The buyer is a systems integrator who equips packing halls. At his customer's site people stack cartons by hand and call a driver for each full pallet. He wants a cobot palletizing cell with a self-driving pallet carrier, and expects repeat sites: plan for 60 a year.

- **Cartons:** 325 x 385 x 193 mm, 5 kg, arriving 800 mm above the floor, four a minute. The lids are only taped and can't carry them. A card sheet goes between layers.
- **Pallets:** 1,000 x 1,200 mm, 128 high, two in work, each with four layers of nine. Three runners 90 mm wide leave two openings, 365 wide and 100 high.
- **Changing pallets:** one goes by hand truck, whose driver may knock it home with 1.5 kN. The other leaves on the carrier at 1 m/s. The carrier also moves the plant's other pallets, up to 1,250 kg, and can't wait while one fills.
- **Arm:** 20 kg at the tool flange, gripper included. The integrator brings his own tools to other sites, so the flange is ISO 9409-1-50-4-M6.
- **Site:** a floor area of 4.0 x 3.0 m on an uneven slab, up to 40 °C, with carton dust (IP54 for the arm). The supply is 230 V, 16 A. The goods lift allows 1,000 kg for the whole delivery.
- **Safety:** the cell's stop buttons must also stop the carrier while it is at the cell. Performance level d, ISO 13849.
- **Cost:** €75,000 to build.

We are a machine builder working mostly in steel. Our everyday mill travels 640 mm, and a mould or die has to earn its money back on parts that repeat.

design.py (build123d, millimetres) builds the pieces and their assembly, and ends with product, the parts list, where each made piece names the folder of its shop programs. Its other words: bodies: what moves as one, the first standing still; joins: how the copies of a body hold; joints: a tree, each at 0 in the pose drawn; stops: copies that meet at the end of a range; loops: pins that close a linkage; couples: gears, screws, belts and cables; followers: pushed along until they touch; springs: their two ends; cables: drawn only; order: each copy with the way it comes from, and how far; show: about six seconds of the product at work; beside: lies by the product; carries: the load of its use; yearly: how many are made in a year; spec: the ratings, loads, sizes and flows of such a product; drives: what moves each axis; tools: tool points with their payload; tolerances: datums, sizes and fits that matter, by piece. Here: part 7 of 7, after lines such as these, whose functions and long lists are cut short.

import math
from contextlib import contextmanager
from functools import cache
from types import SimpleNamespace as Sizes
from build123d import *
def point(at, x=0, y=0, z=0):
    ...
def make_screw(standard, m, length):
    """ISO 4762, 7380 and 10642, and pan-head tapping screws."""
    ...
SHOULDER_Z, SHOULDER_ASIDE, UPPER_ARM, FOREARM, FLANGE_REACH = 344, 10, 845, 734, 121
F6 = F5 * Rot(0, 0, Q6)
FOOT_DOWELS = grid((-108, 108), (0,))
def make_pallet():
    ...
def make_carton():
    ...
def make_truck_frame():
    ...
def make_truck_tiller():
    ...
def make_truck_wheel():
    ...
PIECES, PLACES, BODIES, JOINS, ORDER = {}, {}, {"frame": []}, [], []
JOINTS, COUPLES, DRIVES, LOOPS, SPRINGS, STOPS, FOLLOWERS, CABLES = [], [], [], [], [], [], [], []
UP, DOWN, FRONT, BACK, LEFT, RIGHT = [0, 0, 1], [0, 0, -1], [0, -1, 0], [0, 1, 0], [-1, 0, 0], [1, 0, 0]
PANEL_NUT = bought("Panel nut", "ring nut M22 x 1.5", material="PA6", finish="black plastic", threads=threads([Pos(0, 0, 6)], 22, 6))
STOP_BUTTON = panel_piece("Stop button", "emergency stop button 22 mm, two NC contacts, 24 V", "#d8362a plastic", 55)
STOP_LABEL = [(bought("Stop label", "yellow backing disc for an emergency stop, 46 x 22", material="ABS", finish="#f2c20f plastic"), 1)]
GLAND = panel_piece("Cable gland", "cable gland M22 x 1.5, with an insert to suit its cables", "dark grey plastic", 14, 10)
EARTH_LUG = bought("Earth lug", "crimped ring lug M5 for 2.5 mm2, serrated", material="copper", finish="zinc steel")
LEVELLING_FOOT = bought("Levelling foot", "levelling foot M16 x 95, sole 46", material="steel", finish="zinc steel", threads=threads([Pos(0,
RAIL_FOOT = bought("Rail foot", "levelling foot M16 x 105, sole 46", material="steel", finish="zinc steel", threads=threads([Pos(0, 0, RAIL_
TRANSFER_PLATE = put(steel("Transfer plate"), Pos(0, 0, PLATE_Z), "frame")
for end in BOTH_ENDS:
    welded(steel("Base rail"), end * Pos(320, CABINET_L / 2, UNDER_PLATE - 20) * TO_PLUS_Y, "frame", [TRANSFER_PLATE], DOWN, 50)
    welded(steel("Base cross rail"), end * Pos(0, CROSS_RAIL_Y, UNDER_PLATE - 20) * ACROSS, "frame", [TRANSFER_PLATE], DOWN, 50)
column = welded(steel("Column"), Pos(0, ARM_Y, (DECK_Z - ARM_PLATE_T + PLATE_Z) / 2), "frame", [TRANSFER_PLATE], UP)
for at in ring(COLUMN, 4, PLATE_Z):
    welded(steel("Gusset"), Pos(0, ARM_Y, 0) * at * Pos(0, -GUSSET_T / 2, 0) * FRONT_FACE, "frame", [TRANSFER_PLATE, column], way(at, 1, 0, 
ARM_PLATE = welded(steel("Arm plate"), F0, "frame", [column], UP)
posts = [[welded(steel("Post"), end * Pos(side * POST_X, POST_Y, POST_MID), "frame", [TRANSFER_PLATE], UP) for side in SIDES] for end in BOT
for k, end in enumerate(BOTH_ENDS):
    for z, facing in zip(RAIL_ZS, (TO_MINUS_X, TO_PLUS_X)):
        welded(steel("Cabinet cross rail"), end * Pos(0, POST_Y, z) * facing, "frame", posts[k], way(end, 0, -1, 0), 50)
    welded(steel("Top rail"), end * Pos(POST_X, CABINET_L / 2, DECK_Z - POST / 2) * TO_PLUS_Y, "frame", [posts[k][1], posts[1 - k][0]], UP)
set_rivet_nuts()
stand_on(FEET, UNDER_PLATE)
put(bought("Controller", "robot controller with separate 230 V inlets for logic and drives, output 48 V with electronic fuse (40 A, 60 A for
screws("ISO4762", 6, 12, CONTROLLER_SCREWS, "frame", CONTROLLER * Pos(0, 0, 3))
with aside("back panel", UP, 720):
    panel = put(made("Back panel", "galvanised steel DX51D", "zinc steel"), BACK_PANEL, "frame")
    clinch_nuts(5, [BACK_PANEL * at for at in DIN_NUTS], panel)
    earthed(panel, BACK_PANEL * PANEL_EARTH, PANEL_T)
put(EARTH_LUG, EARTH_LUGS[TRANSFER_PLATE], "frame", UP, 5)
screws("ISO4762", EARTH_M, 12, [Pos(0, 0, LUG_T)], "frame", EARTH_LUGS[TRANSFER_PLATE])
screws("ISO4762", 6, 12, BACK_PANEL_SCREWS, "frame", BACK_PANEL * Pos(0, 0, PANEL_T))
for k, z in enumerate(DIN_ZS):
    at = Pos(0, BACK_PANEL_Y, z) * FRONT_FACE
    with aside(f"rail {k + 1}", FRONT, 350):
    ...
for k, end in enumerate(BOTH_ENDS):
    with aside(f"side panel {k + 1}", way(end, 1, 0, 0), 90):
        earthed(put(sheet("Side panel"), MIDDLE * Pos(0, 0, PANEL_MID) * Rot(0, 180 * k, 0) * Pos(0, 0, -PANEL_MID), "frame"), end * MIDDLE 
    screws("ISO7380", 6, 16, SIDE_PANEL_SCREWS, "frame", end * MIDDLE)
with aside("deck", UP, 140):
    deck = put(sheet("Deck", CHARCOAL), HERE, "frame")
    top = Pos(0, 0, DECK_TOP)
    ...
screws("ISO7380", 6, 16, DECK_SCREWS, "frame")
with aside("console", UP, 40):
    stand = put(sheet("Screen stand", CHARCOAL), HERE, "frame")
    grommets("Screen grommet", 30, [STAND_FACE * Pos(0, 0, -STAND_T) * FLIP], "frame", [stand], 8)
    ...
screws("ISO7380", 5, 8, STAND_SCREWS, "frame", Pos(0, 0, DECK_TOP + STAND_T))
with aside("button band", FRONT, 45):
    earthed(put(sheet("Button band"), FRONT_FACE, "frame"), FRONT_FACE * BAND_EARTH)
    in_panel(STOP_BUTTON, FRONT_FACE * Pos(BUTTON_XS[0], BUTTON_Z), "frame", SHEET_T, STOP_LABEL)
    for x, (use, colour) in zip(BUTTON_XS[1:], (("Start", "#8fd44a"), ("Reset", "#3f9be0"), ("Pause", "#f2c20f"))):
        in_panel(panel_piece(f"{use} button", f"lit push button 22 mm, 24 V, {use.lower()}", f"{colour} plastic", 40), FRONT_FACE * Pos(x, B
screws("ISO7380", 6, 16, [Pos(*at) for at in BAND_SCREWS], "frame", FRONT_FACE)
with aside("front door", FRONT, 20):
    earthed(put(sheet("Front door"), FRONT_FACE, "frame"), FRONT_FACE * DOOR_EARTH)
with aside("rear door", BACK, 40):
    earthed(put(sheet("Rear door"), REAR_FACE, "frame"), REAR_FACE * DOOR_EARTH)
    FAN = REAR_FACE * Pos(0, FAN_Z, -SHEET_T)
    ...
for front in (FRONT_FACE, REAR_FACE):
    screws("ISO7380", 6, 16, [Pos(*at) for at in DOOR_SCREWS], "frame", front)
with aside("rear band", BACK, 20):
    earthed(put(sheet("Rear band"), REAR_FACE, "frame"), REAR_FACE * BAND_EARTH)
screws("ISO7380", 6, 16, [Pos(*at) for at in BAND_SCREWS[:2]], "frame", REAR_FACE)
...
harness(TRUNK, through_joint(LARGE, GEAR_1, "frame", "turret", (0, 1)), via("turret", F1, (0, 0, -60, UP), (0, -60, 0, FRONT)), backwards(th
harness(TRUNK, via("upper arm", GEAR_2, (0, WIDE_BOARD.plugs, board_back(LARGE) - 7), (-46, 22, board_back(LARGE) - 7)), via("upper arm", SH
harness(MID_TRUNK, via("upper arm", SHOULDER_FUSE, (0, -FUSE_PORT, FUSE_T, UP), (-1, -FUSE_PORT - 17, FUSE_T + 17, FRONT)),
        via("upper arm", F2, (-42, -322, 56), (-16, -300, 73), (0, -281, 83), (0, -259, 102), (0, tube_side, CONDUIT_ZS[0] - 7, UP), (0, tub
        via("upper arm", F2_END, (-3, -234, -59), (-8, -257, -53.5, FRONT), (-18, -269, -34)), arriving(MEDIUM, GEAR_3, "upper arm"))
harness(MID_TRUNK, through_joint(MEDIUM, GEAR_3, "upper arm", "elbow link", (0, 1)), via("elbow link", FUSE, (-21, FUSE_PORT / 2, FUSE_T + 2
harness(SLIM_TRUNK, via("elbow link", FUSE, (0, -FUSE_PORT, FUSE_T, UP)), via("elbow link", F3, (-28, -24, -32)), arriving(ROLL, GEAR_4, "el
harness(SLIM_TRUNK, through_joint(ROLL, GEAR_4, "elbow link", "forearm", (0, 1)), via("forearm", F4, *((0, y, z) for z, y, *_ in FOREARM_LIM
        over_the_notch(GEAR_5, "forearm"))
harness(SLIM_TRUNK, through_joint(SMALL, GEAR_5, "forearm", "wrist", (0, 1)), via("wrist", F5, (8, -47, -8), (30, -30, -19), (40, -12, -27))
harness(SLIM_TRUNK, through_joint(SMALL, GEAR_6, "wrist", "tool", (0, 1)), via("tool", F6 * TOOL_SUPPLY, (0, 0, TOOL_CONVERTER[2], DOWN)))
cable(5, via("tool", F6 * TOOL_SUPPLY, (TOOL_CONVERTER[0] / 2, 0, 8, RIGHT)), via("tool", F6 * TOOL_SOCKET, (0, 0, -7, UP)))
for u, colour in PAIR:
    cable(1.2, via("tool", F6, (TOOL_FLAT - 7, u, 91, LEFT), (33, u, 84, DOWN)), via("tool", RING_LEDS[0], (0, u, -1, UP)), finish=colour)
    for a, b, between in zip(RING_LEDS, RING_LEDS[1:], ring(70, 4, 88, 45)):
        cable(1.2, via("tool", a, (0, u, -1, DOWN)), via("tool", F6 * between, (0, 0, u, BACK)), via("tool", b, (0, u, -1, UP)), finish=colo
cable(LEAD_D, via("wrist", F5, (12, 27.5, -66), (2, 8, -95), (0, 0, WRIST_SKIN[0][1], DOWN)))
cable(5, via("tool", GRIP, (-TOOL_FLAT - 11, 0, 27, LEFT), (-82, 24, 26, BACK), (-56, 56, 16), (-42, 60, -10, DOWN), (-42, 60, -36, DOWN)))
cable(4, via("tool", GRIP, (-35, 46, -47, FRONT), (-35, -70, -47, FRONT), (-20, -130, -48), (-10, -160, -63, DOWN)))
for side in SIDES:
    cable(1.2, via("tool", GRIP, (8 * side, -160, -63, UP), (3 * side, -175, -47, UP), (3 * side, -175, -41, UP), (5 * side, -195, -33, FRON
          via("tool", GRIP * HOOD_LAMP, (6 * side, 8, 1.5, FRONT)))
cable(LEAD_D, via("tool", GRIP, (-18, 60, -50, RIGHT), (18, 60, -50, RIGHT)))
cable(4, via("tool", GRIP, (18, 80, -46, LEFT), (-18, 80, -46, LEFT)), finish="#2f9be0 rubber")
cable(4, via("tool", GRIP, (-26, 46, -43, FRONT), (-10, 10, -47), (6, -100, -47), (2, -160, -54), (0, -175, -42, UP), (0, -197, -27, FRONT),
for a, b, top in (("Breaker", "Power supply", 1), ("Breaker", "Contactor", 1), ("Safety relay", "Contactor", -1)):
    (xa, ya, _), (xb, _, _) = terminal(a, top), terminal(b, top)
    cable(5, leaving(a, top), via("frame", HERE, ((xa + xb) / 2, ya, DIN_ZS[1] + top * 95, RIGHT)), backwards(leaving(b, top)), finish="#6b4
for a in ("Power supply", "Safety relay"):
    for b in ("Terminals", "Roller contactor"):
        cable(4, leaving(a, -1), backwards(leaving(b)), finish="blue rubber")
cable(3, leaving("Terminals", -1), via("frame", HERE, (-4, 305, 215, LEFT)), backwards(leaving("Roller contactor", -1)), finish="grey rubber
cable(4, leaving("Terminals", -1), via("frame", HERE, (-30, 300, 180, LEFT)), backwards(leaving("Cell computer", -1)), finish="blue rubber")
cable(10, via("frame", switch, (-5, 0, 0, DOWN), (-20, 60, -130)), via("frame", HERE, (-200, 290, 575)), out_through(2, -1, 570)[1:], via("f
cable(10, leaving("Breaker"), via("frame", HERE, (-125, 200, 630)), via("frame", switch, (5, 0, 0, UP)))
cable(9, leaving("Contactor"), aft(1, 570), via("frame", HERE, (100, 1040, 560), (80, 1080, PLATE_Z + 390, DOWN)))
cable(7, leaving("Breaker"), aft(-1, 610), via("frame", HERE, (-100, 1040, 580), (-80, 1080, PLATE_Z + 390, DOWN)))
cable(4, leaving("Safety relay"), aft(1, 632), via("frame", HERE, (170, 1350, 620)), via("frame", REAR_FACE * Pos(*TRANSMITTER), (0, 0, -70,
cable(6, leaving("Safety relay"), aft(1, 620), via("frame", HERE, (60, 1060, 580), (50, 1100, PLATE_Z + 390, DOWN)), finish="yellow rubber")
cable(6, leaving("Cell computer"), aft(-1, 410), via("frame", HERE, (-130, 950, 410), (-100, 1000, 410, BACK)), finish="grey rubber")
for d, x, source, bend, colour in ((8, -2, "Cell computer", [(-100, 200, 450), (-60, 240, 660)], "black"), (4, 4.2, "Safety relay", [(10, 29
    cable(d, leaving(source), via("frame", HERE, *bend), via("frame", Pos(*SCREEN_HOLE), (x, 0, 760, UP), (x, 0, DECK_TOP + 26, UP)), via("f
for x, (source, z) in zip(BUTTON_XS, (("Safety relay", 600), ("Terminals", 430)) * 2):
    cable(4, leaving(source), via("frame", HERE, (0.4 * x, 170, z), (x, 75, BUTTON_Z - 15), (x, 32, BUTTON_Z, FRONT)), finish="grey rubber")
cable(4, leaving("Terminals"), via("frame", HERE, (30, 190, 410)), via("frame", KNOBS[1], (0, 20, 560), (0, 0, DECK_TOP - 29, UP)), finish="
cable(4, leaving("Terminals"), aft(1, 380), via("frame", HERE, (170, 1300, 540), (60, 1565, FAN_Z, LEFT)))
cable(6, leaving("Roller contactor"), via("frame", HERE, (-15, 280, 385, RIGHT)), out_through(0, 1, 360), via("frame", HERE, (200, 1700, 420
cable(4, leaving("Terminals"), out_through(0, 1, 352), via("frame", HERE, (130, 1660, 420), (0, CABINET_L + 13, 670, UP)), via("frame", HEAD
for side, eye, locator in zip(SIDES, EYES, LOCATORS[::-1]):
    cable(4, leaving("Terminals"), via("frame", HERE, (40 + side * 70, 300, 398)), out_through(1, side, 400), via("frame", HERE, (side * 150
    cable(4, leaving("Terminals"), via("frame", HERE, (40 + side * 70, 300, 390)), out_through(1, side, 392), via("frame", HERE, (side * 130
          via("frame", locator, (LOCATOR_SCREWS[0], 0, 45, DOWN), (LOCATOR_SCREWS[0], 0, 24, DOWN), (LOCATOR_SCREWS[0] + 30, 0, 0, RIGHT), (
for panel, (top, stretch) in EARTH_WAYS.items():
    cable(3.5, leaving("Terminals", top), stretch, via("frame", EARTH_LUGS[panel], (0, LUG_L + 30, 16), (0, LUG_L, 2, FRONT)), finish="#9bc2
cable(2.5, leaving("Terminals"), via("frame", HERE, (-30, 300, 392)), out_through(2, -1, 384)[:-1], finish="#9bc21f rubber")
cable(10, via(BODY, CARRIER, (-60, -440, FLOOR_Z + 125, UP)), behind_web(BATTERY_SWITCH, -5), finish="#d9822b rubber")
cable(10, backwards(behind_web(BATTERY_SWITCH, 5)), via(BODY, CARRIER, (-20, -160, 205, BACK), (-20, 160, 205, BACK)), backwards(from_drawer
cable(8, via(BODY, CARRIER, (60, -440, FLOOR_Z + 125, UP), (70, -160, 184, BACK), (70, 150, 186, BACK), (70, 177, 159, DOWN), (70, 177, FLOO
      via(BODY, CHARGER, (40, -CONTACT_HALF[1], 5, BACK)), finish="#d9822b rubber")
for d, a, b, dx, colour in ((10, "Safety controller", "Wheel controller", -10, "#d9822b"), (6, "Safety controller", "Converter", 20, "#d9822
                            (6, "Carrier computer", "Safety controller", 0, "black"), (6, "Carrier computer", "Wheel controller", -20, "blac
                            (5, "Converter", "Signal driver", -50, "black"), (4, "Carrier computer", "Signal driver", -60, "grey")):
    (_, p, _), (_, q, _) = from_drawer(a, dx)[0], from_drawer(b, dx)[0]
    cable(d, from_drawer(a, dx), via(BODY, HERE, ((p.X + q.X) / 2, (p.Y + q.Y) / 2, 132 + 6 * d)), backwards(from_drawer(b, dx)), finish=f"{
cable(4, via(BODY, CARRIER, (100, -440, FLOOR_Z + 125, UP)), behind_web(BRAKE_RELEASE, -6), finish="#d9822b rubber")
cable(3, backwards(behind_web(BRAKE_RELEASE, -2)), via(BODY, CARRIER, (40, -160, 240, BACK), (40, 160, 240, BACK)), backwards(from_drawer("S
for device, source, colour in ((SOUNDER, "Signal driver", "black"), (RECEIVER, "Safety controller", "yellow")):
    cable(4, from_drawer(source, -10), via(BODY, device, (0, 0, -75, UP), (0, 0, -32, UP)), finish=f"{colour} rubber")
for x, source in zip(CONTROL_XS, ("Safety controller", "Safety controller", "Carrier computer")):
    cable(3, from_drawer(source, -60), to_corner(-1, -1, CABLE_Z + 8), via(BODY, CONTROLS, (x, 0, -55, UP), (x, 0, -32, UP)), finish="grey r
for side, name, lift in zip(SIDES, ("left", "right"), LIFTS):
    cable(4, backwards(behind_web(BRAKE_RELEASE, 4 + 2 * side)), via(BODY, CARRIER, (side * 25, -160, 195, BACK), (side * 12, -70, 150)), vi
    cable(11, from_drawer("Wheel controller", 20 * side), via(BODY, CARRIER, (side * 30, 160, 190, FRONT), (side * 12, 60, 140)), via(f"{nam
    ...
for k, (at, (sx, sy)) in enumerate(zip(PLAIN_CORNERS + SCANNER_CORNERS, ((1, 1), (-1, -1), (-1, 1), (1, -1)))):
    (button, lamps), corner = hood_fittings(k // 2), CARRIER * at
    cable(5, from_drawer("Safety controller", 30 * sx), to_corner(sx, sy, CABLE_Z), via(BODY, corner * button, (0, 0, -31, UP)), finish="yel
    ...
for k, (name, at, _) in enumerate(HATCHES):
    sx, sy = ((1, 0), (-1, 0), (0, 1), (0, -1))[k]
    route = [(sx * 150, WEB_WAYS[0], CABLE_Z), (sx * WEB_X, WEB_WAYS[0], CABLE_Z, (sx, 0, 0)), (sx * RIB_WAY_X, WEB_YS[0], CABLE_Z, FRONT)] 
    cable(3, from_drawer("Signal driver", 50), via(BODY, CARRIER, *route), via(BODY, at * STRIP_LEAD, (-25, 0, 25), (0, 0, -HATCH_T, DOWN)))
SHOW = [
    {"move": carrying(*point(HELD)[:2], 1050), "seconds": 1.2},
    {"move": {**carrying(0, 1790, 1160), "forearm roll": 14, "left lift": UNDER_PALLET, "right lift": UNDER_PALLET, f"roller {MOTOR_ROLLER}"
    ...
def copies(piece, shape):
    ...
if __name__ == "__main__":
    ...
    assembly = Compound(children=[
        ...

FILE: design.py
        *copies("Button screw M8x25", make_screw("ISO7380", 8, 25)),  # Button screw M8x25
        *copies("Pallet", make_pallet()),  # Pallet
        *copies("Carton", make_carton()),  # Carton
        *copies("Truck frame", make_truck_frame()),  # Truck frame
        *copies("Truck tiller", make_truck_tiller()),  # Truck tiller
        *copies("Truck wheel", make_truck_wheel()),  # Truck wheel
    ])

product = {
    "name": "Cobot palletizing cell with pallet carrier",
    "yearly": 60,

    "pieces": PIECES,
    "bodies": BODIES,
    "joins": JOINS,
    "joints": JOINTS,
    "couples": COUPLES,
    "loops": LOOPS,
    "springs": SPRINGS,
    "stops": STOPS,
    "followers": FOLLOWERS,
    "drives": DRIVES,
    "tools": [{"on": TOOL_FLANGE, "at": point(F6, z=FLANGE_REACH), "payload_kg": 20}],
    # Rails: mains 230 V 16 A through the main switch on the console and the breaker; arm 48 V from the controller, whose electronic fuse passes 40 A, and 60 A for 3 s; control 24 V 10 A from the
    # power supply; tool 24 V 4 A from the converter in the tool flange; 12 V and 3.3 V on each drive board; carrier 48 V 60 A from its fused battery through the isolator, and 24 V 15 A from its converter.
    # Earth: the frame, the back panel and each coated panel have a wire of their own (green and yellow) from the terminals; the controller has its own in its mains leads.
    # Arm: a red and a black wire carry 48 V, and a grey cable CAN, from the foot socket through every output tube, board to board, to the tool converter. The wires have 6 mm2 to the 25 A fuse behind
    #   the shoulder's board, 4 mm2 through the balancer's conduit and the elbow, and 1.5 mm2 behind the 15 A fuse there. The controller plans its paths within those three limits.
    #   Each joint's own drive board feeds its motor (orange lead) and its brake (red lead), and reads both code rings (reader board, short grey lead) and the torque sensor (four strain gauges in a
    #   bridge on the amplifier board's pads; grey lead through the tube). Peak phase currents are 47 A in the large joints, 27 A in the medium one and 11 A in the wrist, and the back EMF at full
    #   speed is 44 V at most; from the 48 V rail a joint takes only its power: a large one 21 A at rated torque and full speed, the elbow 14 A.
    #   The keypad is on the flange roll board's bus. The tool converter's lead takes 24 V and CAN to the tool socket, and the light ring's LEDs hang on that 24 V.
    # Clamp: the tool lead feeds the motor's built-in driver, with its encoder and brake, and the pump, the valve and the lamp, 3 A in all.
    # Cabinet: the controller's logic has a mains lead of its own from the breaker, and stays on; its drives' mains come through the contactor pair. The motor roller's 24 V come through the roller
    #   contactor, which also loops its run signal through. Both stop buttons (the screen's by a yellow lead) and the reset button go to the safety relay. At once it drops the roller contactor, the
    #   stop transmitter and the controller's safety input (yellow leads), so that the arm ramps down; 0.5 s later it drops the contactor pair, and all brakes close.
    #   The other buttons, knobs, fan, carton sensor and pallet sensors go to the terminals and the cell computer; the screen has a lead of its own to the computer.
    # Carrier: the 48 V lead (orange) runs from the battery through the isolator to the safety controller, and through its two contactors to the wheel controller; the converter is tapped off ahead of them.
    #   The wheel controller drives both gearmotors and both lift actuators, with their encoders and brakes. The four stop buttons (yellow leads), both scanners and the stop receiver go to the safety
    #   controller, which opens the contactors, so that all four brakes close; it closes them again only on the resume button. It docks and lifts only while the receiver hears the cabinet's
    #   transmitter, so the cabinet's two stop buttons stop the carrier in the rack, where its own are behind the legs. The mode key goes to the safety controller, the power button to the computer.
    #   The brake release feeds both wheel brakes (red leads) from the battery, whose protection keeps a reserve for it; while it is on, its signal contact holds the contactors open.
    #   Cameras and proximity sensors go to the computer. The signal driver, fed by the converter and told by the computer, switches lamps, strips and sounder for start, reverse, lift and stop.
    #   The carrier charges itself through the contacts in its floor, which have a lead of their own to the battery.
    "cables": CABLES,
    "order": ORDER,
    "beside": TRUCK_PARTS,
    "show": SHOW,
    "carries": [{"on": RACK_SHELVES, "newtons": 12300}],
    "tolerances": {"Arm plate": {"features": [{"at": point(at, z=-4), "size": "H7", "position": 0.08} for at in FOOT_DOWELS]}},
    "spec": {"grams": 770000, "volts": 230, "watts": 2000, "mates": [[TOOL_FLANGE, "PCD 50"]], "loads": [{"joint": "clamp", "newtons": 400}, {"on": "Back stop-1", "newtons": 1500, "way": BACK}]},
}
